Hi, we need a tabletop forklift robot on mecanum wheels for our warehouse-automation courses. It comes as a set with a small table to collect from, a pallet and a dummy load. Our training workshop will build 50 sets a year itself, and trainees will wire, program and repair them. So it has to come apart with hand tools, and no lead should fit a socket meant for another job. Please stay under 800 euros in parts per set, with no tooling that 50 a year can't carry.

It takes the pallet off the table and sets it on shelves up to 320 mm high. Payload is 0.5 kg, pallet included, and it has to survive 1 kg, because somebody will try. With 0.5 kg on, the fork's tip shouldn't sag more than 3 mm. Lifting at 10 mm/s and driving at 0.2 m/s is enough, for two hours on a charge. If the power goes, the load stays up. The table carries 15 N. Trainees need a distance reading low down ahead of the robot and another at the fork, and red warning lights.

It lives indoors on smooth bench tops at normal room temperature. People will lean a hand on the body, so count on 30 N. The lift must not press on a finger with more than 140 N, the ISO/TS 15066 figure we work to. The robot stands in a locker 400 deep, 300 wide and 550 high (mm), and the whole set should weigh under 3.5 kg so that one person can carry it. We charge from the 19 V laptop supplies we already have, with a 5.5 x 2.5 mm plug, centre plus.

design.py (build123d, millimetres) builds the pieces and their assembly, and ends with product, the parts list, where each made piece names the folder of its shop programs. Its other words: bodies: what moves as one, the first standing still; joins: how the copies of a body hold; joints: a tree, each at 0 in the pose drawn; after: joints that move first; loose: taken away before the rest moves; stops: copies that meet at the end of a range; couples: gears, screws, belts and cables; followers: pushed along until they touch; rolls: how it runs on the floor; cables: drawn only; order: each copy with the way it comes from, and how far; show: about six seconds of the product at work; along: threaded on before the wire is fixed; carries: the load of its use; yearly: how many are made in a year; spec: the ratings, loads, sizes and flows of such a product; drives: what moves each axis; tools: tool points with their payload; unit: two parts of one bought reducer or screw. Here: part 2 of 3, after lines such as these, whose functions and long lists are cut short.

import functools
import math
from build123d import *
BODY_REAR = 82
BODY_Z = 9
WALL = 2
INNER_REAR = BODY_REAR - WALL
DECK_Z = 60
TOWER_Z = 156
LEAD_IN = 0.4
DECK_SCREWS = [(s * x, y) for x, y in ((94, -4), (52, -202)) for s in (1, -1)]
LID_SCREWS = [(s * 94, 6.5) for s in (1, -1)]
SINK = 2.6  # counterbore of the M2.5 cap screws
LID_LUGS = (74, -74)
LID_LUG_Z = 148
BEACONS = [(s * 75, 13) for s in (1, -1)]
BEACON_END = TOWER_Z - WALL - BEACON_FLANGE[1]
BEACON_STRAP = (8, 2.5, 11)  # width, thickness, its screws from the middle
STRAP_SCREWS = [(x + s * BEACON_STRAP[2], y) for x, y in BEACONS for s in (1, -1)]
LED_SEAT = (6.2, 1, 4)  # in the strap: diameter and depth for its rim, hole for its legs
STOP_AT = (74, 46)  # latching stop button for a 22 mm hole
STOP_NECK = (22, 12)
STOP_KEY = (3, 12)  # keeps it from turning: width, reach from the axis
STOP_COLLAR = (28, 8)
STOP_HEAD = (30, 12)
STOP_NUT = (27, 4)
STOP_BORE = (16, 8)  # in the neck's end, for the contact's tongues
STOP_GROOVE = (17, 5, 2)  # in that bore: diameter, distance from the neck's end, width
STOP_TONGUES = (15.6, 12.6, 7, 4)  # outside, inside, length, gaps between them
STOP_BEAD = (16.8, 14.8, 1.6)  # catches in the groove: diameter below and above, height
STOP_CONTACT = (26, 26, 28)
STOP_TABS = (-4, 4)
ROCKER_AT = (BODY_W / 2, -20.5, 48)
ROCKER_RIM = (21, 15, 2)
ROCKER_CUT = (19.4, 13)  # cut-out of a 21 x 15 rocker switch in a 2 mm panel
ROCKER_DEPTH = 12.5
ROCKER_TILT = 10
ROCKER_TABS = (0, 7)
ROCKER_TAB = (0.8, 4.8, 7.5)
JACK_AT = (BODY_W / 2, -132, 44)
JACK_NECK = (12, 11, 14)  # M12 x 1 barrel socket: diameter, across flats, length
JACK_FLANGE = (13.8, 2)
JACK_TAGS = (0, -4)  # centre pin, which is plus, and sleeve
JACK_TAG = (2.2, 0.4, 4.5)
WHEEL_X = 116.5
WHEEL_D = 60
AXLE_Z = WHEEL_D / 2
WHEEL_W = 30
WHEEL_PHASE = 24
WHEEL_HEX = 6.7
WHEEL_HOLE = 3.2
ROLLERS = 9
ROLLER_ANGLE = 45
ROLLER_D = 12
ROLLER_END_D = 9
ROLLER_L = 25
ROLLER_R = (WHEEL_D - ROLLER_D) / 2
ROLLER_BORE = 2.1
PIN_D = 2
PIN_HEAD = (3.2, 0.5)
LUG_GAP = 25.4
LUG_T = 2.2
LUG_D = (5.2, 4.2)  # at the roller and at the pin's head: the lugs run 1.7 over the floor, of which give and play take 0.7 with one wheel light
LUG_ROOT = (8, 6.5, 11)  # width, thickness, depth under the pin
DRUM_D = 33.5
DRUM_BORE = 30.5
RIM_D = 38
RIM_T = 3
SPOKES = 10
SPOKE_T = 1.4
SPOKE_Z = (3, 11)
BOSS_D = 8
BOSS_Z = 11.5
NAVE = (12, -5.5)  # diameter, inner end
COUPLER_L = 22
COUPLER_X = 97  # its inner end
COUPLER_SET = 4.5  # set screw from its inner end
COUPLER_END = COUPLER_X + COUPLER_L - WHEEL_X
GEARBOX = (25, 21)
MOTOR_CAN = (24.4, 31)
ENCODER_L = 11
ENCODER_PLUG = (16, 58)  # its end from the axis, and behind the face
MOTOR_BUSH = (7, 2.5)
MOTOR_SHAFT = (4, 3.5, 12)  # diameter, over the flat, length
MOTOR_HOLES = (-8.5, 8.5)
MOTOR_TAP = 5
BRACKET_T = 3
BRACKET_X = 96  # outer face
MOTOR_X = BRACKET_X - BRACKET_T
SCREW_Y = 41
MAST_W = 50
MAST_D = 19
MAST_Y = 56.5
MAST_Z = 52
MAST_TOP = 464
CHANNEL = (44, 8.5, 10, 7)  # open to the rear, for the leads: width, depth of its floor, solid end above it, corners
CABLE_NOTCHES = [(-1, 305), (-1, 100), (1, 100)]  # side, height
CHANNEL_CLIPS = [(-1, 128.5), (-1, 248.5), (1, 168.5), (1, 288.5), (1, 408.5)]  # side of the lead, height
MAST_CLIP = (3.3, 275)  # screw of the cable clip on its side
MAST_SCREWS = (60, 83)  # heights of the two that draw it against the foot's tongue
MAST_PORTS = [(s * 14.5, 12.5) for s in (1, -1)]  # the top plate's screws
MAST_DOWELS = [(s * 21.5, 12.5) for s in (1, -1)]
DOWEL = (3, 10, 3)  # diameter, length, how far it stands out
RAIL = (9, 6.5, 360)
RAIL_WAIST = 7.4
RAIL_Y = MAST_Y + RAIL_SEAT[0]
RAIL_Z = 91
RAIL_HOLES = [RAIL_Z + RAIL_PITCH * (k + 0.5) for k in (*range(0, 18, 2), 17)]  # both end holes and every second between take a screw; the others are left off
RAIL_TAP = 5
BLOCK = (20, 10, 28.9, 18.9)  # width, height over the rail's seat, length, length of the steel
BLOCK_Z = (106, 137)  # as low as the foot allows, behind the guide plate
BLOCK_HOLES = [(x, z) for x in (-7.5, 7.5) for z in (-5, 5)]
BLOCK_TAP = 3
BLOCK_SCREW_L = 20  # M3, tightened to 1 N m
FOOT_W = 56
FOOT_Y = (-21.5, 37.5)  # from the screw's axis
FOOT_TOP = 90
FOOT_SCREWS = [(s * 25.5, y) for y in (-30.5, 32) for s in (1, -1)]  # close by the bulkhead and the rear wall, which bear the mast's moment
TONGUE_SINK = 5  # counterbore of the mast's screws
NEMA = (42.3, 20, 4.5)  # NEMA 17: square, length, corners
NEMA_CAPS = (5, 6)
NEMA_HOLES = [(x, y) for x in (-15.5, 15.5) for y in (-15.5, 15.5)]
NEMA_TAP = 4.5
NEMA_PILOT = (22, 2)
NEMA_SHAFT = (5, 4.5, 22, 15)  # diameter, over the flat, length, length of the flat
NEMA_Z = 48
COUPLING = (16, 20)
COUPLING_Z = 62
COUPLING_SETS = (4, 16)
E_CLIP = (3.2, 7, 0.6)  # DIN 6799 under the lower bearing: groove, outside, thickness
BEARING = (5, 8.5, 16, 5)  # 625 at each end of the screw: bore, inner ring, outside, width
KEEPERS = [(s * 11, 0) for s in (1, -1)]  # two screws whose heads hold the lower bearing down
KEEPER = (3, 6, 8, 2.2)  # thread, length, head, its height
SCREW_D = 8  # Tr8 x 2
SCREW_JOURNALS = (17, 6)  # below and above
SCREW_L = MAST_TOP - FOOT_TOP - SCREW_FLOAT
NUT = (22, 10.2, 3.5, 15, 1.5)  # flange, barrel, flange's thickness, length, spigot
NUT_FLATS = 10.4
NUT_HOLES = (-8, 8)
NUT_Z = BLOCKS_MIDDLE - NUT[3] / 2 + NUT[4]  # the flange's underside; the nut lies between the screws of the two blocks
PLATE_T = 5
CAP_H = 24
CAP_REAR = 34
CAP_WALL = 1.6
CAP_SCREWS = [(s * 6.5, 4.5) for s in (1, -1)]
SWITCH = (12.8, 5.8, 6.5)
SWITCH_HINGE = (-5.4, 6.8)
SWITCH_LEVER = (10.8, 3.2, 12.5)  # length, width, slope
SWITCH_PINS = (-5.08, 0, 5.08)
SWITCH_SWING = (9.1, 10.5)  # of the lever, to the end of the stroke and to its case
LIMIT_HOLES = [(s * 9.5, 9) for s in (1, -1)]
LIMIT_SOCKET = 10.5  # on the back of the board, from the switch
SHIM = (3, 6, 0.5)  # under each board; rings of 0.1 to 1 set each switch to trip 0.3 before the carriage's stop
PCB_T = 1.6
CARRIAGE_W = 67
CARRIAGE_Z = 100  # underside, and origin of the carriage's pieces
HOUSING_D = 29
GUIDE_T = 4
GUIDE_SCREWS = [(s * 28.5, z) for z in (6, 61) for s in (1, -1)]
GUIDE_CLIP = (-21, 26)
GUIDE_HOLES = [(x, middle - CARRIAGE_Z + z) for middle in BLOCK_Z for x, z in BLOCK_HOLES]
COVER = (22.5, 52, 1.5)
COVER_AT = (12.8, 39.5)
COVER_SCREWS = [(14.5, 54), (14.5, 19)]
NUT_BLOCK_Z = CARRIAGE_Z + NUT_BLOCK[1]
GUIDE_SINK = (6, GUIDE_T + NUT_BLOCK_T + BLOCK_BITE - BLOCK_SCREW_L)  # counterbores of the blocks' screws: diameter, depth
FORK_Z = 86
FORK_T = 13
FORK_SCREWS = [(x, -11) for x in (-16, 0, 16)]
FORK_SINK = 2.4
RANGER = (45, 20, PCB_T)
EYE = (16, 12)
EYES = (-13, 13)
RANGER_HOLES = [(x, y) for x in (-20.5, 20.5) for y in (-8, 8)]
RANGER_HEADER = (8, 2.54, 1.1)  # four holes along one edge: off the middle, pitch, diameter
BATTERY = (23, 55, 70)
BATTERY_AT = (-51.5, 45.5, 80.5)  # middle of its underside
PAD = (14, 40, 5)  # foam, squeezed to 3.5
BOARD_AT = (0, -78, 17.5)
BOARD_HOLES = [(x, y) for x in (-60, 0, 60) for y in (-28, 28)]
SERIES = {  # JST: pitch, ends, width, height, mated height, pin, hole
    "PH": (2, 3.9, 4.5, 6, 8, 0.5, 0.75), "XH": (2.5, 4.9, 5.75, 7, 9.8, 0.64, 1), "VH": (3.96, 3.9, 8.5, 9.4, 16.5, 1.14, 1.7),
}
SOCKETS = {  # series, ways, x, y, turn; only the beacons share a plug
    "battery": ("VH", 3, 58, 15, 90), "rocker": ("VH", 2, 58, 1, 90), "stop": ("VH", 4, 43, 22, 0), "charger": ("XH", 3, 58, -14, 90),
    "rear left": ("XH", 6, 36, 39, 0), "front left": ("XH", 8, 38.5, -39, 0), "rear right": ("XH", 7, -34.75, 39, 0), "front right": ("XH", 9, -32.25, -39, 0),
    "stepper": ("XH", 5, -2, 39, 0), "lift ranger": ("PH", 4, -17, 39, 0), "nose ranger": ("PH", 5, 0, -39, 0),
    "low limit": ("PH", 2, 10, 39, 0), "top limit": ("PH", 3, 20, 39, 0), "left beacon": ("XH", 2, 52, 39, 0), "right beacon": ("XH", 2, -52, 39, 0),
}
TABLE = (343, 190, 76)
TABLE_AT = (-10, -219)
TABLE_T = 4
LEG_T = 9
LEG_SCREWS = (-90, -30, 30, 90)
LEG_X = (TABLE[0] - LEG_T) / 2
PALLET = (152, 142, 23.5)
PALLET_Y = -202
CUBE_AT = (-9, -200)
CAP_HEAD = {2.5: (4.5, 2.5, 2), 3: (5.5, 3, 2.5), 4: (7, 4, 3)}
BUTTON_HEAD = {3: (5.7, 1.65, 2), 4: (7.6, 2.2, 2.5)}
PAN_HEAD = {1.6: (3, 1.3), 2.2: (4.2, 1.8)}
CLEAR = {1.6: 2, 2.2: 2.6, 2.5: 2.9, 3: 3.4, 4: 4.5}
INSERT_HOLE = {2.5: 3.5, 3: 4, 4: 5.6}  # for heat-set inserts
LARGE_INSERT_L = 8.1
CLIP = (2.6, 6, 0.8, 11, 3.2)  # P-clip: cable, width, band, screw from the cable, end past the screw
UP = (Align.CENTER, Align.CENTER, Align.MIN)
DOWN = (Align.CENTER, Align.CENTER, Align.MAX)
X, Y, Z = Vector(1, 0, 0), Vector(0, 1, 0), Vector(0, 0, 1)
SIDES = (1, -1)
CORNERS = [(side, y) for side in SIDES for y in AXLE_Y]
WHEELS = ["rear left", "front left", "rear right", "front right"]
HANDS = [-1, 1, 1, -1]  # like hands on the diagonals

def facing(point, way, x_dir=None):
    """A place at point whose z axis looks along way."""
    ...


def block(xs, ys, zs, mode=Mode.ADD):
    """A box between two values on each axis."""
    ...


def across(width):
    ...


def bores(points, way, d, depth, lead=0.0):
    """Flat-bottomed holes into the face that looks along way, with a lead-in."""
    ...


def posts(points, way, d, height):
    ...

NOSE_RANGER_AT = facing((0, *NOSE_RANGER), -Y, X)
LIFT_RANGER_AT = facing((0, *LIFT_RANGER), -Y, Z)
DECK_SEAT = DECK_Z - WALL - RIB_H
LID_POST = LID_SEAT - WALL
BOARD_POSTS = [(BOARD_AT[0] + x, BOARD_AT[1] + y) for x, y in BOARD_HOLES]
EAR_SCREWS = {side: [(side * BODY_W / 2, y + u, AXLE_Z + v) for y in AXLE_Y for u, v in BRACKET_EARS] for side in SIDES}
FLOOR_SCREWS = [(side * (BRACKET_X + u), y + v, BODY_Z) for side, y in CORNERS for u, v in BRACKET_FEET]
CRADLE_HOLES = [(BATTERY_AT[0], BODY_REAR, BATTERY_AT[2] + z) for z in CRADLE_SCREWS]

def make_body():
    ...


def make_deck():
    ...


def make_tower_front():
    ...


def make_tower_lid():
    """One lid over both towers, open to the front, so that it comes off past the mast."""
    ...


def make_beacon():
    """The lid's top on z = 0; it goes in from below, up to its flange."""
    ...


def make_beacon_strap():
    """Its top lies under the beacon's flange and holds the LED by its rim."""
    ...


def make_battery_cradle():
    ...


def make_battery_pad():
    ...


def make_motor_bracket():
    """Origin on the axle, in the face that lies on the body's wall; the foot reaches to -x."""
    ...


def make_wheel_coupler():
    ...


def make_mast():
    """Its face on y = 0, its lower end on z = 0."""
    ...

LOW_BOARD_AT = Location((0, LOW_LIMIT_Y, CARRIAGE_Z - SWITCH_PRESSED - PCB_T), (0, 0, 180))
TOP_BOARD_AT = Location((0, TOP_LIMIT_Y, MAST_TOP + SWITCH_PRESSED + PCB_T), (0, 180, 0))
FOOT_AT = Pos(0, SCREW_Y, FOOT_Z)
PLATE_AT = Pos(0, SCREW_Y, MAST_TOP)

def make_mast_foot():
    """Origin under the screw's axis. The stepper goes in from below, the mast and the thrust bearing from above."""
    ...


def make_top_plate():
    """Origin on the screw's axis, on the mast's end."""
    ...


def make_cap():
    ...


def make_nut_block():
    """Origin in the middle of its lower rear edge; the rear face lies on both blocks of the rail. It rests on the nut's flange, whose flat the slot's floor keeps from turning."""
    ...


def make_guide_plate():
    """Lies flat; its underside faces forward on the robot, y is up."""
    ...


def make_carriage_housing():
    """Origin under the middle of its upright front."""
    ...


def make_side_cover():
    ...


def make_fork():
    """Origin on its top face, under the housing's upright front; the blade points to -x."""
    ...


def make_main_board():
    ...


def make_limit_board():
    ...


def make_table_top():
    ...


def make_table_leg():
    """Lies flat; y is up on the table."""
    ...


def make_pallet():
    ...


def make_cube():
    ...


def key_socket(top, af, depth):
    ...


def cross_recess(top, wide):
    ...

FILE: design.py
@functools.cache
def make_cap_screw(d, length):
    head, high, key = CAP_HEAD[d]
    with BuildPart() as screw:
        Cylinder(head / 2, high, align=UP)
        Cylinder(d / 2, length, align=DOWN)
        key_socket(high, key, 0.55 * high)
    return screw.part


@functools.cache
def make_button_screw(d, length):
    head, high, key = BUTTON_HEAD[d]
    with BuildPart() as screw:
        with BuildSketch(Plane.XZ):
            with BuildLine():
                Polyline((0.22 * head, high), (0, high), (0, -length), (d / 2, -length), (d / 2, 0), (head / 2, 0), (head / 2, 0.15 * high))
                RadiusArc((head / 2, 0.15 * high), (0.22 * head, high), -0.6 * head)
            make_face()
        revolve(axis=Axis.Z)
        key_socket(high, key, 0.6 * high)
    return screw.part


@functools.cache
def make_countersunk_screw(d, length):
    head = 2.24 * d
    with BuildPart() as screw:
        Cone(d / 2, head / 2, (head - d) / 2, align=DOWN)
        Cylinder(d / 2, length, align=DOWN)
        key_socket(0, 2, 1.2)
    return screw.part


def make_set_screw(d, length):
    with BuildPart() as screw:
        Cylinder(d / 2, length, align=DOWN)
        chamfer(screw.edges().group_by(Axis.Z)[0], 0.35)
        key_socket(0, d / 2, 1.2)
    return screw.part


@functools.cache
def make_tapping_screw(d, length):
    head, high = PAN_HEAD[d]
    with BuildPart() as screw:
        Cylinder(head / 2, high, align=UP)
        fillet(screw.edges().group_by(Axis.Z)[-1], 0.5 * high)
        Cylinder(d / 2, length - 0.8 * d, align=DOWN)
        with Locations((0, 0, -length)):
            Cone(0.1 * d, d / 2, 0.8 * d, align=UP)
        cross_recess(high, 0.55 * head)
    return screw.part


def make_keeper_screw():
    d, length, head, high = KEEPER
    with BuildPart() as screw:
        Cylinder(head / 2, 0.7, align=UP)
        Cylinder(0.9 * d, high, align=UP)
        fillet(screw.edges().group_by(Axis.Z)[-1], 0.4 * high)
        Cylinder(d / 2, length, align=DOWN)
        cross_recess(high, d)
    return screw.part


def make_shim():
    with BuildPart() as shim:
        Cylinder(SHIM[1] / 2, SHIM[2], align=UP)
        Cylinder(SHIM[0] / 2, SHIM[2], align=UP, mode=Mode.SUBTRACT)
    return shim.part


def make_wood_screw(d, length):
    with BuildPart() as screw:
        Cone(d / 2, d, d / 2, align=DOWN)
        Cylinder(d / 2, length - 1.2 * d, align=DOWN)
        with Locations((0, 0, -length)):
            Cone(0.05 * d, d / 2, 1.2 * d, align=UP)
        cross_recess(0, d)
    return screw.part


@functools.cache
def make_insert(d, length):
    with BuildPart() as insert:
        Cylinder(INSERT_HOLE[d] / 2, length, align=DOWN)
        Cylinder(d / 2, length, align=DOWN, mode=Mode.SUBTRACT)
    return insert.part


def make_dowel():
    with BuildPart() as pin:
        Cylinder(DOWEL[0] / 2, DOWEL[1], align=UP)
        chamfer(pin.edges().filter_by(GeomType.CIRCLE), 0.3)
    return pin.part


def make_e_clip():
    groove, outside, thick = E_CLIP
    with BuildPart() as clip:
        with BuildSketch():
            Circle(outside / 2)
            Circle(groove / 2, mode=Mode.SUBTRACT)
            Rectangle(outside, 0.84 * groove, align=(Align.MIN, Align.CENTER), mode=Mode.SUBTRACT)
        extrude(amount=thick)
    return clip.part


def roller_places(hand):
    """The middle of each roller in its wheel, z along its pin."""
    return [Rot(0, 0, 360 / ROLLERS * k) * Pos(ROLLER_R, 0, 0) * Rot(-hand * ROLLER_ANGLE, 0, 0) for k in range(ROLLERS)]


def hub_lug():
    """One lug in a roller's own frame: an eye that tapers away from the roller, on a root that widens down to the drum."""
    wide, thick, depth = LUG_ROOT
    with BuildPart() as lug:
        for x, width, thickness in ((0, LUG_D[1] - 0.2, LUG_T), (-depth, wide, thick)):
            with BuildSketch(Plane.YZ.offset(x)):
                with Locations((0, LUG_GAP / 2)):
                    Rectangle(width, thickness, align=(Align.CENTER, Align.MIN))
        loft()
        with Locations((0, 0, LUG_GAP / 2)):
            Cone(LUG_D[0] / 2, LUG_D[1] / 2, LUG_T, align=UP)
        bores([(0, 0, LUG_GAP)], Z, PIN_D, LUG_GAP)
        bores([(0, 0, LUG_GAP / 2 + 2 * LUG_T)], Z, PIN_HEAD[0] + 0.4, LUG_T)
    return lug.part


def hub(hand):
    """z along the axle, +z outward."""
    lug, rim = hub_lug(), WHEEL_W / 2 - 0.5
    with BuildPart() as part:
        Cylinder(DRUM_D / 2, 2 * rim - RIM_T)
        with Locations((0, 0, rim - RIM_T / 2), (0, 0, RIM_T / 2 - rim)):
            Cylinder(RIM_D / 2, RIM_T)
        with Locations(*[place * Rot(flip, 0, 0) for place in roller_places(hand) for flip in (0, 180)]):
            add(lug)
        with BuildSketch(Plane.XZ):  # faces and bore of the drum
            Polygon((0, -WHEEL_W), (WHEEL_D, -WHEEL_W), (WHEEL_D, -rim), (DRUM_BORE / 2 + 1.5, -rim), (DRUM_BORE / 2, 1.5 - rim), (DRUM_BORE / 2, rim - 1.5),
                    (DRUM_BORE / 2 + 1.5, rim), (WHEEL_D, rim), (WHEEL_D, WHEEL_W), (0, WHEEL_W), align=None)
        revolve(axis=Axis.Z, mode=Mode.SUBTRACT)
        with BuildSketch(Plane.XY.offset(SPOKE_Z[0])):
            with PolarLocations(0, SPOKES):
                Rectangle((DRUM_BORE + 1) / 2, SPOKE_T, align=(Align.MIN, Align.CENTER))
        extrude(amount=SPOKE_Z[1] - SPOKE_Z[0])
        posts([(0, 0, SPOKE_Z[0])], Z, BOSS_D, BOSS_Z - SPOKE_Z[0])
        posts([(0, 0, NAVE[1])], Z, NAVE[0], SPOKE_Z[0] + WALL - NAVE[1])
        with BuildSketch(Plane.XY.offset(COUPLER_END)):  # hexagon socket of the coupler
            RegularPolygon(WHEEL_HEX / 2, 6, major_radius=False)
        extrude(amount=-WHEEL_W, mode=Mode.SUBTRACT)
        chamfer(part.faces().filter_by(Plane.XY).filter_by(lambda f: abs(f.center().Z - NAVE[1]) < 0.01)[0].inner_wires()[0].edges(), LEAD_IN)
        bores([(0, 0, BOSS_Z)], Z, WHEEL_HOLE, BOSS_Z)
    return part.part


def make_hub_a():
    return hub(HANDS[0])


def make_hub_b():
    return hub(HANDS[1])


def make_roller_tread():
    end, half = ROLLER_END_D / 2, ROLLER_L / 2
    with BuildPart() as tread:
        with BuildSketch(Plane.XZ):
            with BuildLine():
                ThreePointArc((end, -half), (ROLLER_D / 2, 0), (end, half))
                Polyline((end, half), (ROLLER_BORE / 2, half), (ROLLER_BORE / 2, -half), (end, -half))
            make_face()
        revolve(axis=Axis.Z)
    return tread.part


def make_roller_pin():
    grip = LUG_GAP / 2 + LUG_T
    with BuildPart() as pin:
        Cylinder(PIN_D / 2, 2 * grip)
        for s in SIDES:
            posts([(0, 0, s * grip)], s * Z, *PIN_HEAD)
    return pin.part


def make_bearing_ring(bore, outside):
    with BuildPart() as ring:
        Cylinder(outside / 2, BEARING[3], align=UP)
        Cylinder(bore / 2, BEARING[3], align=UP, mode=Mode.SUBTRACT)
    return ring.part


def make_gearmotor():
    """The gearbox's face on z = 0, the shaft to +z."""
    with BuildPart() as motor:
        Cylinder(GEARBOX[0] / 2, GEARBOX[1], align=DOWN)
        posts([(0, 0, -GEARBOX[1])], -Z, *MOTOR_CAN)
        chamfer(motor.edges().filter_by(GeomType.CIRCLE).group_by(Axis.Z)[0], 0.8)
        posts([(0, 0, 0)], Z, *MOTOR_BUSH)
        bores([(0, 0, MOTOR_BUSH[1])], Z, MOTOR_SHAFT[0] + 0.06, 9)
        bores([(x, 0, 0) for x in MOTOR_HOLES], Z, 3, MOTOR_TAP)
    return motor.part


def make_gearmotor_encoder():
    """Hall board, magnet ring and keyed six-way plug on the motor's rear."""
    back = -GEARBOX[1] - MOTOR_CAN[1]
    with BuildPart() as encoder:
        posts([(0, 0, back)], -Z, 20, 2)
        posts([(0, 0, back - 2)], -Z, MOTOR_CAN[0], PCB_T)
        posts([(0, 0, back)], -Z, 13, ENCODER_L)
        block((7.5, ENCODER_PLUG[0]), across(14), (back - 2 - PCB_T, back - 9))
    return encoder.part


def make_gearmotor_shaft():
    d, flat, length = MOTOR_SHAFT
    with BuildPart() as shaft:
        posts([(0, 0, -6)], Z, d - 0.03, length + 6)
        chamfer(shaft.edges().group_by(Axis.Z)[-1], 0.3)
        block(across(d), (flat - d / 2, d), (length - 8, length), Mode.SUBTRACT)
    return shaft.part


def stepper_slice(top, thick):
    side, _, corner = NEMA
    with BuildSketch(Plane.XY.offset(top)) as square:
        Rectangle(side, side)
        chamfer(square.vertices(), corner)
    extrude(square.sketch, -thick)


def make_stepper_caps():
    with BuildPart() as caps:
        stepper_slice(0, NEMA_CAPS[0])
        stepper_slice(NEMA_CAPS[1] - NEMA[1], NEMA_CAPS[1])
        posts([(0, 0, 0)], Z, *NEMA_PILOT)
        bores([(0, 0, NEMA_PILOT[1])], Z, NEMA_SHAFT[0] + 0.1, NEMA_PILOT[1] + NEMA_CAPS[0] - 1)
        bores([(x, y, 0) for x, y in NEMA_HOLES], Z, 3, NEMA_TAP)
        block(across(10), (-NEMA[0] / 2 - 5, -NEMA[0] / 2), (1 - NEMA[1], NEMA_CAPS[1] - NEMA[1]))  # plug of the leads
    return caps.part


def make_stepper_stator():
    with BuildPart() as stator:
        stepper_slice(-NEMA_CAPS[0], NEMA[1] - sum(NEMA_CAPS))
    return stator.part


def make_stepper_shaft():
    d, flat, length, cut = NEMA_SHAFT
    with BuildPart() as shaft:
        posts([(0, 0, length)], -Z, d, length + NEMA_CAPS[0] - 1.2)
        chamfer(shaft.edges().group_by(Axis.Z)[-1], 0.3)
        block((flat - d / 2, d), across(d), (length - cut, length), Mode.SUBTRACT)
    return shaft.part


def make_coupling():
    d, length = COUPLING
    with BuildPart() as coupling:
        Cylinder(d / 2, length, align=UP)
        chamfer(coupling.edges().filter_by(GeomType.CIRCLE), LEAD_IN)
        for k, s in enumerate((1, -1, 1)):  # the cuts that let it flex
            block((s * 3, -s * d), across(d), (length / 2 - 2.2 + 2 * k, length / 2 - 1.8 + 2 * k), Mode.SUBTRACT)
        bores([(0, 0, length)], Z, NEMA_SHAFT[0] + 0.02, length, 0.3)
        bores([(d / 2, 0, z) for z in COUPLING_SETS], X, 3, d / 2)
    return coupling.part


def make_lead_screw():
    """Its lower shoulder on z = 0; the journal below it has a groove for the clip and a flat for the coupling."""
    (d, flat), (lower, upper) = NEMA_SHAFT[:2], SCREW_JOURNALS
    with BuildPart() as screw:
        Cylinder(SCREW_D / 2, SCREW_L, align=UP)
        posts([(0, 0, -lower)], Z, d, lower + SCREW_L + upper)
        chamfer(screw.edges().group_by(Axis.Z)[-1] + screw.edges().group_by(Axis.Z)[0], 0.5)
        block((flat - d / 2, d), across(d), (-lower, 8 - lower), Mode.SUBTRACT)
        with BuildSketch(Plane.XY.offset(-BEARING[3])):
            Circle(d)
            Circle(E_CLIP[0] / 2, mode=Mode.SUBTRACT)
        extrude(amount=-E_CLIP[2] - 0.05, mode=Mode.SUBTRACT)
    return screw.part


def make_lead_nut():
    """The flange's underside on z = 0, the barrel above."""
    flange, barrel, thick, length, spigot = NUT
    with BuildPart() as nut:
        with BuildSketch():
            Circle(flange / 2)
            Rectangle(flange, NUT_FLATS, mode=Mode.INTERSECT)
        extrude(amount=thick)
        posts([(0, 0, -spigot)], Z, barrel, length)
        bores([(0, 0, -spigot)], -Z, SCREW_D + 0.1, length)
        bores([(x, 0, thick) for x in NUT_HOLES], Z, 3.5, thick)
    return nut.part


def rail_section(play=0.0):
    """The rail's seat on y = 0, its top toward -y."""
    w, n, h = RAIL[0] / 2 + play, RAIL_WAIST / 2 + play, RAIL[1]
    half = [(w, play), (w, -0.45 * h), (n, -0.58 * h), (n, -0.68 * h), (w, -0.8 * h), (w, -h - play)]
    with BuildSketch() as section:
        Polygon(*reversed(half), *[(-x, y) for x, y in half], align=None)
    return section.sketch


def make_rail():
    with BuildPart() as rail:
        extrude(rail_section(), RAIL[2], dir=Z)
        bores([(0, 0, z - RAIL_Z) for z in RAIL_HOLES], Y, 3, RAIL_TAP)
    return rail.part


def make_rail_block():
    wide, high, length, steel = BLOCK
    with BuildPart() as part:
        block(across(wide), (-high, -2), across(steel))
        block(across(wide - 0.6), (0.4 - high, -2), across(length))
        extrude(rail_section(0.08), length, both=True, mode=Mode.SUBTRACT)
        bores([(x, -high, z) for x, z in BLOCK_HOLES], -Y, 3, BLOCK_TAP)
    return part.part


def make_ranger_board():
    """The board's face on z = 0, with its crystal in front, its chips behind and its header's holes empty."""
    long, wide, thick = RANGER
    y, pitch, hole = RANGER_HEADER
    with BuildPart() as board:
        Box(long, wide, thick, align=DOWN)
        bores([(u, v, 0) for u, v in RANGER_HOLES], Z, CLEAR[1.6], thick)
        block(across(9), (-9, -5.5), (0, 3))
        with Locations(*[(x, -2, -thick) for x in (-12, 0, 12)]):
            Box(8.6, 4, 1.5, align=DOWN)
        bores([((k - 1.5) * pitch, y, 0) for k in range(4)], Z, hole, thick)
    return board.part


def make_ranger_eyes():
    with BuildPart() as eyes:
        posts([(x, 0, 0) for x in EYES], Z, *EYE)
        bores([(x, 0, EYE[1]) for x in EYES], Z, EYE[0] - 2, 0.3)
    return eyes.part


def make_limit_switch():
    """Stands on its board at z = 0."""
    with BuildPart() as case:
        Box(*SWITCH, align=UP)
        with Locations(Location((SWITCH_HINGE[0], 0, SWITCH_HINGE[1]), (90, 0, 0))):
            Cylinder(0.65, SWITCH_LEVER[1] + 0.2, mode=Mode.SUBTRACT)
        with Locations(*[(x, 0, 0) for x in SWITCH_PINS]):
            Box(0.5, 0.9, 3.5, align=DOWN)
    return case.part


def make_limit_lever():
    length, wide, slope = SWITCH_LEVER
    with BuildPart() as lever:
        with Locations(Location((SWITCH_HINGE[0], 0, SWITCH_HINGE[1]), (0, -slope, 0))):
            Cylinder(0.6, wide, rotation=(90, 0, 0))
            Box(length, wide, 0.3, align=(Align.MIN, Align.CENTER, Align.CENTER))
    return lever.part


def make_rocker_housing():
    long, wide, rim = ROCKER_RIM
    end = ROCKER_CUT[0] / 2 - 0.3
    with BuildPart() as housing:
        Box(long, wide, rim, align=UP)
        fillet(housing.edges().filter_by(Axis.Z), 1)
        chamfer(housing.faces().sort_by(Axis.Z)[-1].edges(), 0.5)
        Box(ROCKER_CUT[0] - 0.5, ROCKER_CUT[1] - 0.3, ROCKER_DEPTH, align=DOWN)
        with BuildSketch(Plane.XZ) as wedges:  # they snap behind the panel
            Polygon((end, -0.8), (end, -8), (end + 0.75, -2.9), align=None)
            Polygon((-end, -0.8), (-end - 0.75, -2.9), (-end, -8), align=None)
        extrude(amount=3, both=True)
        block(across(long - 4.1), across(wide - 3.7), (-4.6, rim), Mode.SUBTRACT)
        with Locations(Location((0, 0, rim / 2), (90, 0, 0))):
            Cylinder(0.65, ROCKER_CUT[1] - 0.8, mode=Mode.SUBTRACT)
        with Locations(*[(x, 0, -ROCKER_DEPTH) for x in ROCKER_TABS]):
            Box(*ROCKER_TAB, align=DOWN)
    return housing.part


def make_rocker():
    """Drawn switched on."""
    r, slope, top = ROCKER_CUT[0] / 2 - 1.4, math.tan(math.radians(ROCKER_TILT)), 1.3
    with BuildPart() as level:
        with BuildSketch(Plane.XZ):
            Circle(r)
            Polygon((0, top), (-r, top + r * slope), (-r, -2), (r, -2), (r, top + r * slope), align=None, mode=Mode.INTERSECT)
        extrude(amount=ROCKER_CUT[1] / 2 - 1, both=True)
        Cylinder(0.6, ROCKER_CUT[1] - 0.9, rotation=(90, 0, 0))
    with BuildPart() as rocker:
        with Locations(Location((0, 0, ROCKER_RIM[2] / 2), (0, ROCKER_TILT, 0))):
            add(level.part)
    return rocker.part


def make_charge_socket():
    d, flats, length = JACK_NECK
    with BuildPart() as socket:
        Cylinder(d / 2, length, align=DOWN)
        Box(d, flats, 2 * length, mode=Mode.INTERSECT)
        posts([(0, 0, 0)], Z, *JACK_FLANGE)
        chamfer(socket.edges().group_by(Axis.Z)[-1], 0.5)
        bores([(0, 0, JACK_FLANGE[1])], Z, 6.3, 10)
        posts([(0, 0, JACK_FLANGE[1] - 10)], Z, 2.45, 9)
        with Locations(*[(0, y, -length) for y in JACK_TAGS]):
            Box(*JACK_TAG, align=DOWN)
    return socket.part


def make_charge_socket_nut():
    with BuildPart() as nut:
        with BuildSketch(Plane.XY.offset(-WALL)):
            RegularPolygon(7, 6, major_radius=False)
            Circle(JACK_NECK[0] / 2, mode=Mode.SUBTRACT)
        extrude(amount=-4.3)
    return nut.part


def make_stop_button():
    """The lid's top on z = 0."""
    d, length = STOP_NECK
    with BuildPart() as button:
        Cylinder(d / 2, length, align=DOWN)
        block(across(STOP_KEY[0]), (0, STOP_KEY[1]), (-WALL, 0))
        posts([(0, 0, 0)], Z, *STOP_COLLAR)
        posts([(0, 0, STOP_COLLAR[1])], Z, *STOP_HEAD)
        chamfer(button.edges().group_by(Axis.Z)[-1], 2)
        bores([(0, 0, -length)], -Z, *STOP_BORE, LEAD_IN)
        with Locations((0, 0, STOP_GROOVE[1] - length)):
            Cylinder(STOP_GROOVE[0] / 2, STOP_GROOVE[2], align=UP, mode=Mode.SUBTRACT)
    return button.part


def make_stop_button_nut():
    with BuildPart() as nut:
        with BuildSketch(Plane.XY.offset(-WALL)):
            RegularPolygon(STOP_NUT[0] / 2, 6, major_radius=False)
            Circle(STOP_NECK[0] / 2, mode=Mode.SUBTRACT)
        extrude(amount=-STOP_NUT[1])
    return nut.part


def make_stop_contact():
    """Four tongues with a bead snap into the end of the button's neck."""
    end, (outside, inside, long, gap), (low, high, bead) = -STOP_NECK[1], STOP_TONGUES, STOP_BEAD
    with BuildPart() as contact_block:
        with Locations((0, 0, -STOP_NECK[1])):
            Box(*STOP_CONTACT, align=DOWN)
        posts([(0, 0, end)], Z, outside, long)
        with Locations((0, 0, end + STOP_GROOVE[1] + 0.1)):
            Cone(low / 2, high / 2, bead, align=UP)
        bores([(0, 0, end + long)], Z, inside, long)
        block(across(gap), across(2 * outside), (end, end + long), Mode.SUBTRACT)
        block(across(2 * outside), across(gap), (end, end + long), Mode.SUBTRACT)
        with Locations(*[(x, 0, -STOP_NECK[1] - STOP_CONTACT[2]) for x in STOP_TABS]):
            Box(*ROCKER_TAB, align=DOWN)
    return contact_block.part


def make_led():
    with BuildPart() as led:
        Cylinder(2.5, 8.6, align=UP)
        fillet(led.edges().group_by(Axis.Z)[-1], 2.4)
        Cylinder(2.9, 1, align=UP)
        with Locations((1.27, 0), (-1.27, 0)):
            Box(0.5, 0.5, 4, align=DOWN)
    return led.part


def make_battery():
    with BuildPart() as pack:
        Box(*BATTERY, align=UP)
        fillet(pack.edges().filter_by(Axis.Z), 3)
    return pack.part


def make_cable_clip():
    """The cable runs along y over the origin, the screw stands at +x."""
    cable, wide, band, screw, end = CLIP
    with BuildPart() as clip:
        with BuildSketch(Plane.XZ):
            Rectangle(screw + end, 2 * band, align=(Align.MIN, Align.MIN))
            with Locations((0, cable / 2 + band)):
                Circle(cable / 2 + band)
                Circle(cable / 2, mode=Mode.SUBTRACT)
        extrude(amount=wide / 2, both=True)
        bores([(screw, 0, 0)], -Z, CLEAR[3] - 0.2, 2 * band)
    return clip.part


@functools.cache
def make_socket(series, ways):
    pitch, ends, wide, high, _, pin, _ = SERIES[series]
    long = (ways - 1) * pitch + ends
    with BuildPart() as socket:
        Box(long, wide, high, align=UP)
        block(across(long - 1.4), across(wide - 1.4), (2, high), Mode.SUBTRACT)
        block(across(1.6), (-wide / 2, 0), (3, high), Mode.SUBTRACT)  # keyway
        with GridLocations(pitch, 1, ways, 1):
            Box(pin, pin, 3.4, align=DOWN)
    return socket.part


@functools.cache
def make_plug(series, ways):
    pitch, ends, wide, high, mated, *_ = SERIES[series]
    long = (ways - 1) * pitch + ends
    with BuildPart() as plug:
        block(across(long - 1.5), across(wide - 1.5), (2, mated))
        block(across(long), across(wide - 1.5), (mated - 1, mated))
        block(across(1.4), (-wide / 2, 0), (3.5, mated))  # key
    return plug.part


# Places

WHEEL_AT = [facing((side * WHEEL_X, y, AXLE_Z), side * X, Z) * Rot(0, 0, WHEEL_PHASE) for side, y in CORNERS]
COUPLER_AT = [place * Pos(0, 0, COUPLER_X - WHEEL_X) for place in WHEEL_AT]
SHAFT_AT = [place * Pos(0, 0, MOTOR_X - WHEEL_X) for place in WHEEL_AT]
MOTOR_AT = [facing((side * MOTOR_X, y, AXLE_Z), side * X, -math.copysign(1, y) * Y) for side, y in CORNERS]
ROLLER_AT = [wheel * place for wheel, hand in zip(WHEEL_AT, HANDS) for place in roller_places(hand)]
BOARD_TOP = Pos(BOARD_AT) * Pos(0, 0, PCB_T)
SOCKET_AT = {name: BOARD_TOP * Pos(x, y) * Rot(0, 0, turn) for name, (_, _, x, y, turn) in SOCKETS.items()}
LIMIT_AT = [LOW_BOARD_AT, TOP_BOARD_AT]
# The leads' far ends: a keyed XH socket in place of each ranger's pin header, and a PH socket on each limit board
SOCKET_AT |= {name: place * facing((0, RANGER_HEADER[0], -PCB_T), -Z, X) for name, place in (("on nose ranger", NOSE_RANGER_AT), ("on lift ranger", LIFT_RANGER_AT))}
SOCKET_AT |= {name: place * facing((x, LIMIT_SOCKET, 0), -Z, X) for name, place, x in zip(("on low limit", "on top limit"), LIMIT_AT, (-SERIES["PH"][0] / 2, 0))}
SOCKET_SIZES = {name: entry[:2] for name, entry in SOCKETS.items()} | {"on nose ranger": ("XH", 4), "on lift ranger": ("XH", 4), "on low limit": ("PH", 2), "on top limit": ("PH", 3)}
ROCKER_PLACE = facing(ROCKER_AT, X, -Y)
JACK_PLACE = facing(JACK_AT, X, Y)
CARRIAGE_AT = Pos(0, 0, CARRIAGE_Z)
GUIDE_REAR = HOUSING_D + GUIDE_T
SWITCH_AT = [place * Pos(0, 0, PCB_T) for place in LIMIT_AT]
LEVER_PIVOT = Pos(SWITCH_HINGE[0], 0, SWITCH_HINGE[1])
LEVER_TURNS = (SWITCH_SWING[0], 0)
CLIP_AT = [facing((-MAST_W / 2, MAST_Y + MAST_CLIP[0] + CLIP[3], MAST_CLIP[1]), -X, -Y), facing((GUIDE_CLIP[0] - CLIP[3], GUIDE_REAR, CARRIAGE_Z + GUIDE_CLIP[1]), Y, X),
           *[facing((s * CLIP[3], MAST_Y + CHANNEL[1], z), Y, -s * X) for s, z in CHANNEL_CLIPS]]
BEARING_AT = [Pos(0, SCREW_Y, FOOT_TOP - BEARING[3]), PLATE_AT]
TABLE_PLACE = Pos(*TABLE_AT, TABLE[2] - TABLE_T)
CAP_LUG_Y = SCREW_Y + CAP_REAR - CAP_WALL


def sockets_of(series, ways):
    return [name for name, size in SOCKET_SIZES.items() if size == (series, ways)]


if __name__ == "__main__":
    beacon, strap, led, bracket, coupler = make_beacon(), make_beacon_strap(), make_led(), make_motor_bracket(), make_wheel_coupler()
    motor, encoder, shaft = make_gearmotor(), make_gearmotor_encoder(), make_gearmotor_shaft()
    hub_a, hub_b, tread, pin, dowel = make_hub_a(), make_hub_b(), make_roller_tread(), make_roller_pin(), make_dowel()
    ranger, eyes, cover, clip = make_ranger_board(), make_ranger_eyes(), make_side_cover(), make_cable_clip()
    limit_board, switch, lever = make_limit_board(), make_limit_switch(), make_limit_lever()
    set_screw, sunk_screw, wood_screw, leg = make_set_screw(3, 4), make_countersunk_screw(3, 10), make_wood_screw(2, 12), make_table_leg()
    rail_block = make_rail_block()
    shim, inner_ring, outer_ring = make_shim(), make_bearing_ring(*BEARING[:2]), make_bearing_ring(BEARING[1] + 0.1, BEARING[2])
    assembly = Compound(children=[
        make_body(),  # Body-1
        make_deck(),  # Deck-1
        make_tower_front(),  # Tower front-1
        make_tower_lid(),  # Tower lid-1
        *[Pos(x, y, TOWER_Z) * beacon for x, y in BEACONS],  # Beacon
        *[Pos(x, y, BEACON_END - LED_SEAT[1]) * led for x, y in BEACONS],  # LED
        *[Pos(x, y, BEACON_END) * strap for x, y in BEACONS],  # Beacon strap
        Pos(*STOP_AT, TOWER_Z) * make_stop_button(),  # Stop button-1
        Pos(*STOP_AT, TOWER_Z) * make_stop_button_nut(),  # Stop button nut-1
        Pos(*STOP_AT, TOWER_Z) * make_stop_contact(),  # Stop contact-1

        *[Pos(x, y, DECK_SEAT) * make_insert(2.5, 4) for x, y in DECK_SCREWS],  # Small insert
        *[Pos(x, y, LID_POST) * make_insert(2.5, 4) for x, y in LID_SCREWS],  # Small insert
        *[Pos(x, y, BOARD_AT[2]) * make_insert(3, 4) for x, y in BOARD_POSTS],  # Insert
        *[facing((x, INNER_REAR, LID_LUG_Z), Y) * make_insert(3, 4) for x in LID_LUGS],  # Insert
        *[facing((x, INNER_REAR, z), Y) * make_insert(3, 4) for x, _, z in CRADLE_HOLES],  # Insert
        *[facing((x, CAP_LUG_Y, MAST_TOP + PLATE_T + z), Y) * make_insert(3, 4) for x, z in CAP_SCREWS],  # Insert
        *[facing((x, HOUSING_D, CARRIAGE_Z + z), Y) * make_insert(3, 4) for x, z in GUIDE_SCREWS],  # Insert
        *[FOOT_AT * facing((x, y, 0), -Z) * make_insert(4, LARGE_INSERT_L) for x, y in FOOT_SCREWS],  # Large insert
        *[facing((x, y, FORK_Z), -Z) * make_insert(4, LARGE_INSERT_L) for x, y in FORK_SCREWS],  # Large insert
        *[Pos(x, y, DECK_Z - SINK) * make_cap_screw(2.5, 6) for x, y in DECK_SCREWS],  # Deck screw
        *[Pos(x, y, TOWER_Z - SINK) * make_cap_screw(2.5, 8) for x, y in LID_SCREWS],  # Lid screw
        *[facing((x, BODY_REAR, LID_LUG_Z), Y) * make_button_screw(3, 6) for x in LID_LUGS],  # Rear screw
        *[facing(p, Y) * make_button_screw(3, 6) for p in CRADLE_HOLES],  # Rear screw
        *[facing((x, SCREW_Y + CAP_REAR, MAST_TOP + PLATE_T + z), Y) * make_button_screw(3, 6) for x, z in CAP_SCREWS],  # Rear screw
        ROCKER_PLACE * make_rocker_housing(),  # Power switch-1
        ROCKER_PLACE * make_rocker(),  # Power switch rocker-1
        JACK_PLACE * make_charge_socket(),  # Charge socket-1
        JACK_PLACE * make_charge_socket_nut(),  # Charge socket nut-1
        Pos(BATTERY_AT) * make_battery_cradle(),  # Battery cradle-1
        Pos(BATTERY_AT) * make_battery(),  # Battery-1
        Pos(*BATTERY_AT[:2], TOWER_Z - WALL - PAD[2]) * make_battery_pad(),  # Battery pad-1
        Pos(BOARD_AT) * make_main_board(),  # Main board-1
        *[BOARD_TOP * Pos(x, y) * make_button_screw(3, 6) for x, y in BOARD_HOLES],  # Board screw
        *[SOCKET_AT[name] * make_socket("VH", 3) for name in sockets_of("VH", 3)],  # Battery socket
        *[SOCKET_AT[name] * make_plug("VH", 3) for name in sockets_of("VH", 3)],  # Battery plug
        *[SOCKET_AT[name] * make_socket("VH", 2) for name in sockets_of("VH", 2)],  # Power socket
        *[SOCKET_AT[name] * make_plug("VH", 2) for name in sockets_of("VH", 2)],  # Power plug
        *[SOCKET_AT[name] * make_socket("VH", 4) for name in sockets_of("VH", 4)],  # Stop socket
        *[SOCKET_AT[name] * make_plug("VH", 4) for name in sockets_of("VH", 4)],  # Stop plug
        *[SOCKET_AT[name] * make_socket("XH", 9) for name in sockets_of("XH", 9)],  # Nine-way socket
        *[SOCKET_AT[name] * make_plug("XH", 9) for name in sockets_of("XH", 9)],  # Nine-way plug
        *[SOCKET_AT[name] * make_socket("XH", 8) for name in sockets_of("XH", 8)],  # Eight-way socket
        *[SOCKET_AT[name] * make_plug("XH", 8) for name in sockets_of("XH", 8)],  # Eight-way plug
        *[SOCKET_AT[name] * make_socket("XH", 7) for name in sockets_of("XH", 7)],  # Seven-way socket
        *[SOCKET_AT[name] * make_plug("XH", 7) for name in sockets_of("XH", 7)],  # Seven-way plug
        *[SOCKET_AT[name] * make_socket("XH", 5) for name in sockets_of("XH", 5)],  # Five-way socket
        *[SOCKET_AT[name] * make_plug("XH", 5) for name in sockets_of("XH", 5)],  # Five-way plug
        *[SOCKET_AT[name] * make_socket("PH", 5) for name in sockets_of("PH", 5)],  # Small five-way socket
        *[SOCKET_AT[name] * make_plug("PH", 5) for name in sockets_of("PH", 5)],  # Small five-way plug
        *[SOCKET_AT[name] * make_socket("XH", 6) for name in sockets_of("XH", 6)],  # Six-way socket
        *[SOCKET_AT[name] * make_plug("XH", 6) for name in sockets_of("XH", 6)],  # Six-way plug
        *[SOCKET_AT[name] * make_socket("XH", 4) for name in sockets_of("XH", 4)],  # Four-way socket
        *[SOCKET_AT[name] * make_plug("XH", 4) for name in sockets_of("XH", 4)],  # Four-way plug
        *[SOCKET_AT[name] * make_socket("XH", 2) for name in sockets_of("XH", 2)],  # Two-way socket
        *[SOCKET_AT[name] * make_plug("XH", 2) for name in sockets_of("XH", 2)],  # Two-way plug
        *[SOCKET_AT[name] * make_socket("XH", 3) for name in sockets_of("XH", 3)],  # Three-way socket
        *[SOCKET_AT[name] * make_plug("XH", 3) for name in sockets_of("XH", 3)],  # Three-way plug
        *[SOCKET_AT[name] * make_socket("PH", 4) for name in sockets_of("PH", 4)],  # Small four-way socket
        *[SOCKET_AT[name] * make_plug("PH", 4) for name in sockets_of("PH", 4)],  # Small four-way plug
        *[SOCKET_AT[name] * make_socket("PH", 3) for name in sockets_of("PH", 3)],  # Small three-way socket
        *[SOCKET_AT[name] * make_plug("PH", 3) for name in sockets_of("PH", 3)],  # Small three-way plug
        *[SOCKET_AT[name] * make_socket("PH", 2) for name in sockets_of("PH", 2)],  # Small two-way socket
        *[SOCKET_AT[name] * make_plug("PH", 2) for name in sockets_of("PH", 2)],  # Small two-way plug
        *[place * ranger for place in (NOSE_RANGER_AT, LIFT_RANGER_AT)],  # Ranger
        *[place * eyes for place in (NOSE_RANGER_AT, LIFT_RANGER_AT)],  # Ranger eyes
        *[place * facing((x, y, -PCB_T), -Z) * make_tapping_screw(1.6, 5) for place in (NOSE_RANGER_AT, LIFT_RANGER_AT) for x, y in RANGER_HOLES],  # Ranger screw
        *[Location((side * BRACKET_X, y, AXLE_Z), (0, 0, 90 - 90 * side)) * bracket for side, y in CORNERS],  # Motor bracket
        *[place * motor for place in MOTOR_AT],  # Gearmotor
        *[place * encoder for place in MOTOR_AT],  # Gearmotor encoder
        *[place * shaft for place in SHAFT_AT],  # Gearmotor shaft
        *[place * Pos(x, 0, BRACKET_T) * make_countersunk_screw(3, 6) for place in MOTOR_AT for x in MOTOR_HOLES],  # Motor screw
        *[facing(p, side * X) * Pos(0, 0, -CAP_HEAD[2.5][1]) * make_cap_screw(2.5, 4) for side in SIDES for p in EAR_SCREWS[side]],  # Bracket screw
        *[facing(p, -Z) * make_button_screw(3, 5) for p in FLOOR_SCREWS],  # Floor screw
        *[place * coupler for place in COUPLER_AT],  # Wheel coupler
        *[place * facing((0, MOTOR_SHAFT[1] - MOTOR_SHAFT[0] / 2 + 4, COUPLER_SET), Y) * set_screw for place in COUPLER_AT],  # Coupler set screw
        *[place * hub_a for place, hand in zip(WHEEL_AT, HANDS) if hand == HANDS[0]],  # Hub A
        *[place * hub_b for place, hand in zip(WHEEL_AT, HANDS) if hand == HANDS[1]],  # Hub B
        *[place * Pos(0, 0, BOSS_Z) * make_button_screw(3, 16) for place in WHEEL_AT],  # Wheel screw
        *[place * pin for place in ROLLER_AT],  # Roller pin
        *[place * tread for place in ROLLER_AT],  # Roller tread
        FOOT_AT * make_mast_foot(),  # Mast foot-1
        *[facing((x, SCREW_Y + y, BODY_Z), -Z) * make_button_screw(4, 10) for x, y in FOOT_SCREWS],  # Foot screw
        Pos(0, SCREW_Y, NEMA_Z) * make_stepper_caps(),  # Stepper caps-1
        Pos(0, SCREW_Y, NEMA_Z) * make_stepper_stator(),  # Stepper stator-1
        Pos(0, SCREW_Y, NEMA_Z) * make_stepper_shaft(),  # Stepper shaft-1
        *[Pos(x, SCREW_Y + y, MAST_Z) * make_cap_screw(3, 8) for x, y in NEMA_HOLES],  # Stepper screw
        Pos(0, SCREW_Y, COUPLING_Z) * make_coupling(),  # Coupling-1
        *[facing((NEMA_SHAFT[1] - NEMA_SHAFT[0] / 2 + 4, SCREW_Y, COUPLING_Z + z), X) * set_screw for z in COUPLING_SETS],  # Coupling set screw
        BEARING_AT[0] * Pos(0, 0, -E_CLIP[2]) * make_e_clip(),  # Bearing clip-1
        *[place * inner_ring for place in BEARING_AT],  # Bearing inner ring
        *[place * outer_ring for place in BEARING_AT],  # Bearing outer ring
        *[Pos(x, SCREW_Y + y, FOOT_TOP) * make_keeper_screw() for x, y in KEEPERS],  # Keeper screw
        Pos(0, SCREW_Y, FOOT_TOP) * make_lead_screw(),  # Lead screw-1
        Pos(0, SCREW_Y, NUT_Z) * make_lead_nut(),  # Lead nut-1
        Pos(0, MAST_Y, MAST_Z) * make_mast(),  # Mast-1
        *[facing((0, SCREW_Y + FOOT_Y[1] - TONGUE_SINK, z), Y) * make_cap_screw(4, 16) for z in MAST_SCREWS],  # Mast screw
        Pos(0, RAIL_Y, RAIL_Z) * make_rail(),  # Rail-1
        *[Pos(0, RAIL_Y, z) * rail_block for z in BLOCK_Z],  # Rail block
        *[facing((0, MAST_Y + CHANNEL[1], z), Y) * make_cap_screw(3, 12) for z in RAIL_HOLES],  # Rail screw
        *[Pos(x, MAST_Y + y, MAST_TOP + DOWEL[2] - DOWEL[1]) * dowel for x, y in MAST_DOWELS],  # Dowel
        PLATE_AT * make_top_plate(),  # Top plate-1
        *[Pos(x, MAST_Y + y, MAST_TOP + PLATE_T) * make_cap_screw(4, 12) for x, y in MAST_PORTS],  # Top screw
        PLATE_AT * Pos(0, 0, PLATE_T) * make_cap(),  # Cap-1
        *[place * Pos(x, y, z) * shim for place, z in zip(LIMIT_AT, (-SHIM[2], PCB_T)) for x, y in LIMIT_HOLES],  # Shim
        *[place * limit_board for place in LIMIT_AT],  # Limit board
        *[place * switch for place in SWITCH_AT],  # Limit switch
        *[place * LEVER_PIVOT * Rot(0, turn, 0) * LEVER_PIVOT.inverse() * lever for place, turn in zip(SWITCH_AT, LEVER_TURNS)],  # Limit lever
        *[LOW_BOARD_AT * Pos(x, y, PCB_T) * make_tapping_screw(2.2, 6.5) for x, y in LIMIT_HOLES],  # Small screw
        *[TOP_BOARD_AT * facing((x, y, 0), -Z) * make_tapping_screw(2.2, 6.5) for x, y in LIMIT_HOLES],  # Small screw
        *[facing((s * CARRIAGE_W / 2, y, CARRIAGE_Z + z), s * X) * make_tapping_screw(2.2, 6.5) for s in SIDES for y, z in COVER_SCREWS],  # Small screw
        *[facing((x, y, BEACON_END - BEACON_STRAP[1]), -Z) * make_tapping_screw(2.2, 6.5) for x, y in STRAP_SCREWS],  # Small screw
        Pos(0, RAIL_Y - BLOCK[1], NUT_BLOCK_Z) * make_nut_block(),  # Nut block-1
        facing((0, HOUSING_D, CARRIAGE_Z), Y, -X) * make_guide_plate(),  # Guide plate-1
        *[facing((x, HOUSING_D + GUIDE_SINK[1], CARRIAGE_Z + z), -Y) * make_cap_screw(3, BLOCK_SCREW_L) for x, z in GUIDE_HOLES],  # Block screw
        CARRIAGE_AT * make_carriage_housing(),  # Carriage housing-1
        *[facing((x, GUIDE_REAR, CARRIAGE_Z + z), Y) * sunk_screw for x, z in GUIDE_SCREWS],  # Housing screw
        *[CARRIAGE_AT * Pos(s * (CARRIAGE_W - COVER[2]) / 2, *COVER_AT) * cover for s in SIDES],  # Side cover
        Location((0, 0, FORK_Z), (0, 0, 90)) * make_fork(),  # Fork-1
        *[facing((x, y, FORK_Z - FORK_T + FORK_SINK), -Z) * make_button_screw(4, 18) for x, y in FORK_SCREWS],  # Fork screw
        *[place * clip for place in CLIP_AT],  # Cable clip
        *[place * Pos(CLIP[3], 0, 2 * CLIP[2]) * make_button_screw(3, 5) for place in CLIP_AT],  # Clip screw
        TABLE_PLACE * make_table_top(),  # Table top-1
        *[facing((TABLE_AT[0] + s * LEG_X - LEG_T / 2, TABLE_AT[1], 0), X, Y) * leg for s in SIDES],  # Table leg
        *[TABLE_PLACE * Pos(s * LEG_X, y, TABLE_T) * wood_screw for s in SIDES for y in LEG_SCREWS],  # Table screw
        Pos(TABLE_AT[0], PALLET_Y, TABLE[2]) * make_pallet(),  # Pallet-1
        Pos(*CUBE_AT, TABLE[2] + PALLET[2]) * make_cube(),  # Cube-1
    ])


def copies(piece, first, last=None):
    """The names of a piece's copies, first to last; with one number, from 1 to it."""
    return [f"{piece}-{k}" for k in (range(first, last + 1) if last else range(1, first + 1))]


def put(names, way=None, travel=30):
    return {"put": names} if way is None else {"put": names, "from": tuple(way), "travel": travel}


def made(folder, material, finish, **more):
    return {"folder": folder, "material": material, "finish": finish, **more}


def bought(name, material, finish, grams, **more):
    return {"bought": name, "material": material, "finish": finish, "grams": grams, **more}


def thread(d, pitch, start, end, male=False):
    return {"male": male, "d": d, "pitch": pitch, "from": start, "to": end}


def hinge(name, on, moves, place, **more):
    return {"name": name, "type": "hinge", "on": on, "moves": moves, "at": tuple(place.position), "axis": tuple(place.z_axis.direction), **more}


def run(d, corners, body="frame"):
    """Points of a cable that goes straight from corner to corner, with a bend of 3.3 diameters at each."""
    points = [Vector(p) for p in corners]
    ways = [(b - a).normalized() for a, b in zip(points, points[1:])]
    through = [(points[0], ways[0])]
    for corner, before, after in zip(points[1:], ways, ways[1:]):
        reach = 3.3 * d * math.tan(math.radians(before.get_angle(after)) / 2)
        through += [(corner - before * reach, before), (corner + after * reach, after)]
    return [[body, tuple(p), tuple(way)] for p, way in [*through, (points[-1], ways[-1])]]


def plug_end(name, pin=0.0):
    """Where a lead enters its plug."""
    return (SOCKET_AT[name] * Pos(pin, 0, SERIES[SOCKET_SIZES[name][0]][4])).position


def contact(name, number):
    """How far the contact of that number lies from the middle of its plug."""
    series, ways = SOCKET_SIZES[name]
    return (number - (ways + 1) / 2) * SERIES[series][0]


def into(name, height, pin=0.0):
    """The last two corners of a lead: over its plug at that height, and down into it."""
    top = plug_end(name, pin)
    return [(top.X, top.Y, height), tuple(top)]


def lead(d, finish, corners):
    return {"d": d, "finish": finish, "through": run(d, corners)}


def twin(d, corners, apart=1.25 * X, finishes=("#c0281e plastic", "black plastic")):
    """Two cores side by side; both end level with the given ends."""
    level = Vector(apart.X, apart.Y)
    return [lead(d, finish, [Vector(p) + s * (apart if 0 < k < len(corners) - 1 else level) for k, p in enumerate(corners)]) for s, finish in zip(SIDES, finishes)]


YELLOW, BLACK = "#f7bb40 paint", "#323232 paint"
BLACK_SCREW = {"finish": "blackened steel"}
GEARMOTOR = "gear motor 25 mm, 12 V, 75:1, 80 rpm free, 0.2 N m, stall 0.6 N m and 1.3 A, with Hall encoder"
MECANUM = "mecanum wheel 60 x 30 with nine rollers and a 6.7 hexagon socket, set of two left and two right"
STEPPER = "NEMA stepper motor 17, 42 x 20, D shaft 5, 0.14 N m at 1 A, with plug-in lead"
LEAD_SCREW = "lead screw Tr8 x 2, 396 long with journals of 5 and a clip groove, blackened, and flanged brass nut, greased"
PROFILE_RAIL = "profile rail and carriage miniature 9, standard, 360 long, with two carriages, tapped from below, black, 1.86 kN"
ULTRASONIC = "ultrasonic distance sensor module HC-SR04 without pin header, 5 V 15 mA"
MICROSWITCH = "lever microswitch 12.8 x 5.8 for boards, pitch 5.08, 3 A"
ROCKER = "rectangular rocker switch 21 x 15, cut-out 19.2 x 13, 1-pole, 10 A"
JACK = "two-pole DC panel socket for a 5.5 x 2.5 plug, M12 x 1, 24 V 5 A"
STOP = "latching emergency stop button for a 22 mm hole, turn to release, head 30, with one normally closed clip-on contact, 10 A"
PLUGS = {"Battery": ("VH", 3), "Power": ("VH", 2), "Stop": ("VH", 4), "Nine-way": ("XH", 9), "Eight-way": ("XH", 8), "Seven-way": ("XH", 7), "Six-way": ("XH", 6),
         "Five-way": ("XH", 5), "Four-way": ("XH", 4), "Three-way": ("XH", 3), "Two-way": ("XH", 2), "Small five-way": ("PH", 5), "Small four-way": ("PH", 4), "Small three-way": ("PH", 3), "Small two-way": ("PH", 2)}
PLUG_AMPS = {"VH": 10, "XH": 3, "PH": 2}
HUBS = ["Hub A-1", "Hub B-1", "Hub B-2", "Hub A-2"]
ROLLER_NUMBERS = [range(ROLLERS * i + 1, ROLLERS * (i + 1) + 1) for i in range(4)]
SCREW_AXIS = Pos(0, SCREW_Y, FOOT_TOP)
LEVER_AT = [place * facing((SWITCH_HINGE[0], 0, SWITCH_HINGE[1]), Y) for place in SWITCH_AT]


def connector(name, half):
    """The copy that is the socket or the plug of that name."""
    size = SOCKET_SIZES[name]
    kind = next(kind for kind, entry in PLUGS.items() if entry == size)
    return f"{kind} {half}-{sockets_of(*size).index(name) + 1}"


def drive_steps(i):
    """The coupler is pushed home and locked on the bench, and goes through the body's wall with the motor."""
    n, side = i + 1, CORNERS[i][0]
    return [{"group": f"drive {n}", "steps": [put([f"Gearmotor-{n}", f"Gearmotor encoder-{n}", f"Gearmotor shaft-{n}"]), put([f"Motor bracket-{n}"], side * X), put(copies("Motor screw", 2 * n - 1, 2 * n), side * X),
                                              put([f"Wheel coupler-{n}"], side * X), put([f"Coupler set screw-{n}"], COUPLER_AT[i].y_axis.direction, 10)]},
            {"put": [f"@drive {n}"], "path": [(-side * (COUPLER_L + 2), 0, 0), (0, 0, TOWER_Z)]},
            put(copies("Bracket screw", 2 * n - 1, 2 * n), side * X), put(copies("Floor screw", 2 * n - 1, 2 * n), -Z)]


def wheel_steps(i):
    side = CORNERS[i][0]
    return [put([HUBS[i], *[f"Roller {part}-{k}" for k in ROLLER_NUMBERS[i] for part in ("pin", "tread")]], side * X, 40), put([f"Wheel screw-{i + 1}"], side * X)]


def ranger_group(n, name):
    return {"group": f"ranger {n}", "steps": [put([f"Ranger-{n}", f"Ranger eyes-{n}"]), put([connector(name, "socket")], Y)]}


def limit_steps(n, name):
    up = LIMIT_AT[n - 1].z_axis.direction
    return [{"group": f"limit {n}", "steps": [put([f"Limit board-{n}"]), put([f"Limit switch-{n}", f"Limit lever-{n}"], up), put([connector(name, "socket")], -up)]},
            put(copies("Shim", 2 * n - 1, 2 * n), Z), put([f"@limit {n}"], Z), put(copies("Small screw", 2 * n - 1, 2 * n), Z), put([connector(name, "plug")], -up, 15)]


def motor_leads(i):
    """Two cores for the motor and a four-core cable for its encoder."""
    side, y = CORNERS[i]
    x, way = side * (MOTOR_X - ENCODER_PLUG[1]), -math.copysign(1, y)
    start = y + way * ENCODER_PLUG[0]
    return [lead(d, finish, [(x + u / 2, start, AXLE_Z + v), (x + u / 2, start + way * 8, AXLE_Z + v), (x + u / 2, start + way * 26, 41 + v), *into(WHEELS[i], 41 + v, u + 6.25 + contact(WHEELS[i], 1))])
            for d, finish, u, v in ((1.4, "#c0281e plastic", -6.25, -2), (1.4, "black plastic", -3.75, -4), (2.6, "grey rubber", 2.5, 1))]


def beacon_leads(i, name):
    x, y = BEACONS[i]
    return twin(1.2, [(x, y, BEACON_END - 5), (x, y, 110), (0.79 * x, y, 70), (0.79 * x, y, 38), *into(name, 38)])


def stop_lead(end, number):
    """From a tab of the stop button down the tower, through the bulkhead and into that contact of its plug."""
    pin = contact("stop", number)
    x = plug_end("stop", pin).X
    return lead(2, "#c0281e plastic", [end, end - 13 * Z, (x, 26, 70), (x, 26, 43), *into("stop", 43, pin)])


def battery_lead(k, d, finish):
    """Plus, minus or thermistor: down the tower, through the bulkhead and across to the board."""
    pin = contact("battery", k + 1)
    x, y, z = BATTERY_AT[0] - pin, BATTERY_AT[1] - BATTERY[1] / 2, BATTERY_AT[2] + BATTERY[2] - 12
    return lead(d, finish, [(x, y, z), (x, 8, z), (x, 8, 44), (x, -18, 44), (-20, pin - 34, 47), *into("battery", 47, pin)])


def charge_lead(end, number, reach, finish):
    """From a tag of the charge socket, so far inward, along the wall and into that contact of its plug."""
    pin, level = contact("charger", number), JACK_AT[2]
    return lead(1.6, finish, [end, end - reach * X, (end.X - reach, plug_end("charger", pin).Y, level), *into("charger", level, pin)])


def mast_way(side, name):
    """From a plug on the main board through the bulkhead, up beside the foot, and through a notch into the mast's channel."""
    beside, notch = side * (FOOT_W / 2 + 2.5), CABLE_NOTCHES[1][1]
    return [*reversed(into(name, 39)), (beside, -8, 46), (beside, NOTCH_Y, 46), (beside, NOTCH_Y, notch), (side * CLIP[3], NOTCH_Y, notch), (side * CLIP[3], CHANNEL_Y, notch + 20)]


def ranger_lead():
    """Up the mast's channel, out and down to a clip, then in a rolling loop to the clip on the carriage."""
    d, top, (mast, carriage) = CLIP[0], CABLE_NOTCHES[0][1], [(place * Pos(0, 0, CLIP[0] / 2 + CLIP[2])).position for place in CLIP_AT[:2]]
    fixed = [*mast_way(-1, "lift ranger"), (-CLIP[3], CHANNEL_Y, top - 20), (-CLIP[3], NOTCH_Y, top), (-MAST_W / 2 - 9, NOTCH_Y, top), mast + 6 * Z, mast - 5 * Z]
    plug = plug_end("on lift ranger")
    moving = [carriage - 5 * Z, carriage + 8 * Z, carriage + Vector(6, 0, 17), plug + 5.5 * Y, plug]
    return {"d": d, "finish": "black rubber", "through": run(d, fixed) + run(d, moving, "carriage")}


def top_limit_lead():
    """Two cores in one sheath: up the mast's channel, through the slot in its end and the top plate, and over under the cap."""
    over = MAST_TOP + PLATE_T + CAP_H - CAP_WALL - 1.5
    return lead(CLIP[0], "black rubber", [*mast_way(1, "top limit"), (CLIP[3], CHANNEL_Y, MAST_TOP - 29), (0, CHANNEL_Y, MAST_TOP - 12), (0, CHANNEL_Y, over), *into("on top limit", over)])


CHANNEL_Y = MAST_Y + CHANNEL[1] + CLIP[2] + CLIP[0] / 2
NOTCH_Y = MAST_Y + MAST_D - CLIP[0] / 2 - 0.5
STEPPER_END = Vector(0, SCREW_Y - NEMA[0] / 2 - 5, NEMA_Z - NEMA[1] + 3.5)
CARRY = Vector(0, 210, 280)
ROCKER_ENDS = [(ROCKER_PLACE * Pos(x, 0, -ROCKER_DEPTH - ROCKER_TAB[2])).position for x in ROCKER_TABS]
JACK_ENDS = [(JACK_PLACE * Pos(0, y, -JACK_NECK[2] - JACK_TAG[2])).position for y in JACK_TAGS]
STOP_DEPTH = STOP_NECK[1] + STOP_CONTACT[2] + ROCKER_TAB[2]
STOP_ENDS = [Vector(STOP_AT[0] + x, STOP_AT[1], TOWER_Z - STOP_DEPTH) for x in STOP_TABS]

product = {
    "name": "Mecanum-wheel forklift robot with table, pallet and load",
    "yearly": 50,
    "pieces": {
        "Body": made("body", "PA12", YELLOW),
        "Deck": made("deck", "PA12", BLACK),
        "Tower front": made("tower_front", "PA12", BLACK),
        "Tower lid": made("tower_lid", "PA12", BLACK),
        "Beacon": made("beacon", "acrylic", "#ee5f58 plastic"),
        "Beacon strap": made("beacon_strap", "PA12", "black plastic"),
        "Battery cradle": made("battery_cradle", "PA12", "white plastic"),
        "Battery pad": made("battery_pad", "foam", "black foam"),
        "Main board": made("main_board", "FR4", "green"),
        "Limit board": made("limit_board", "FR4", "green"),
        "Motor bracket": made("motor_bracket", "aluminium 5052-H32", "aluminium"),
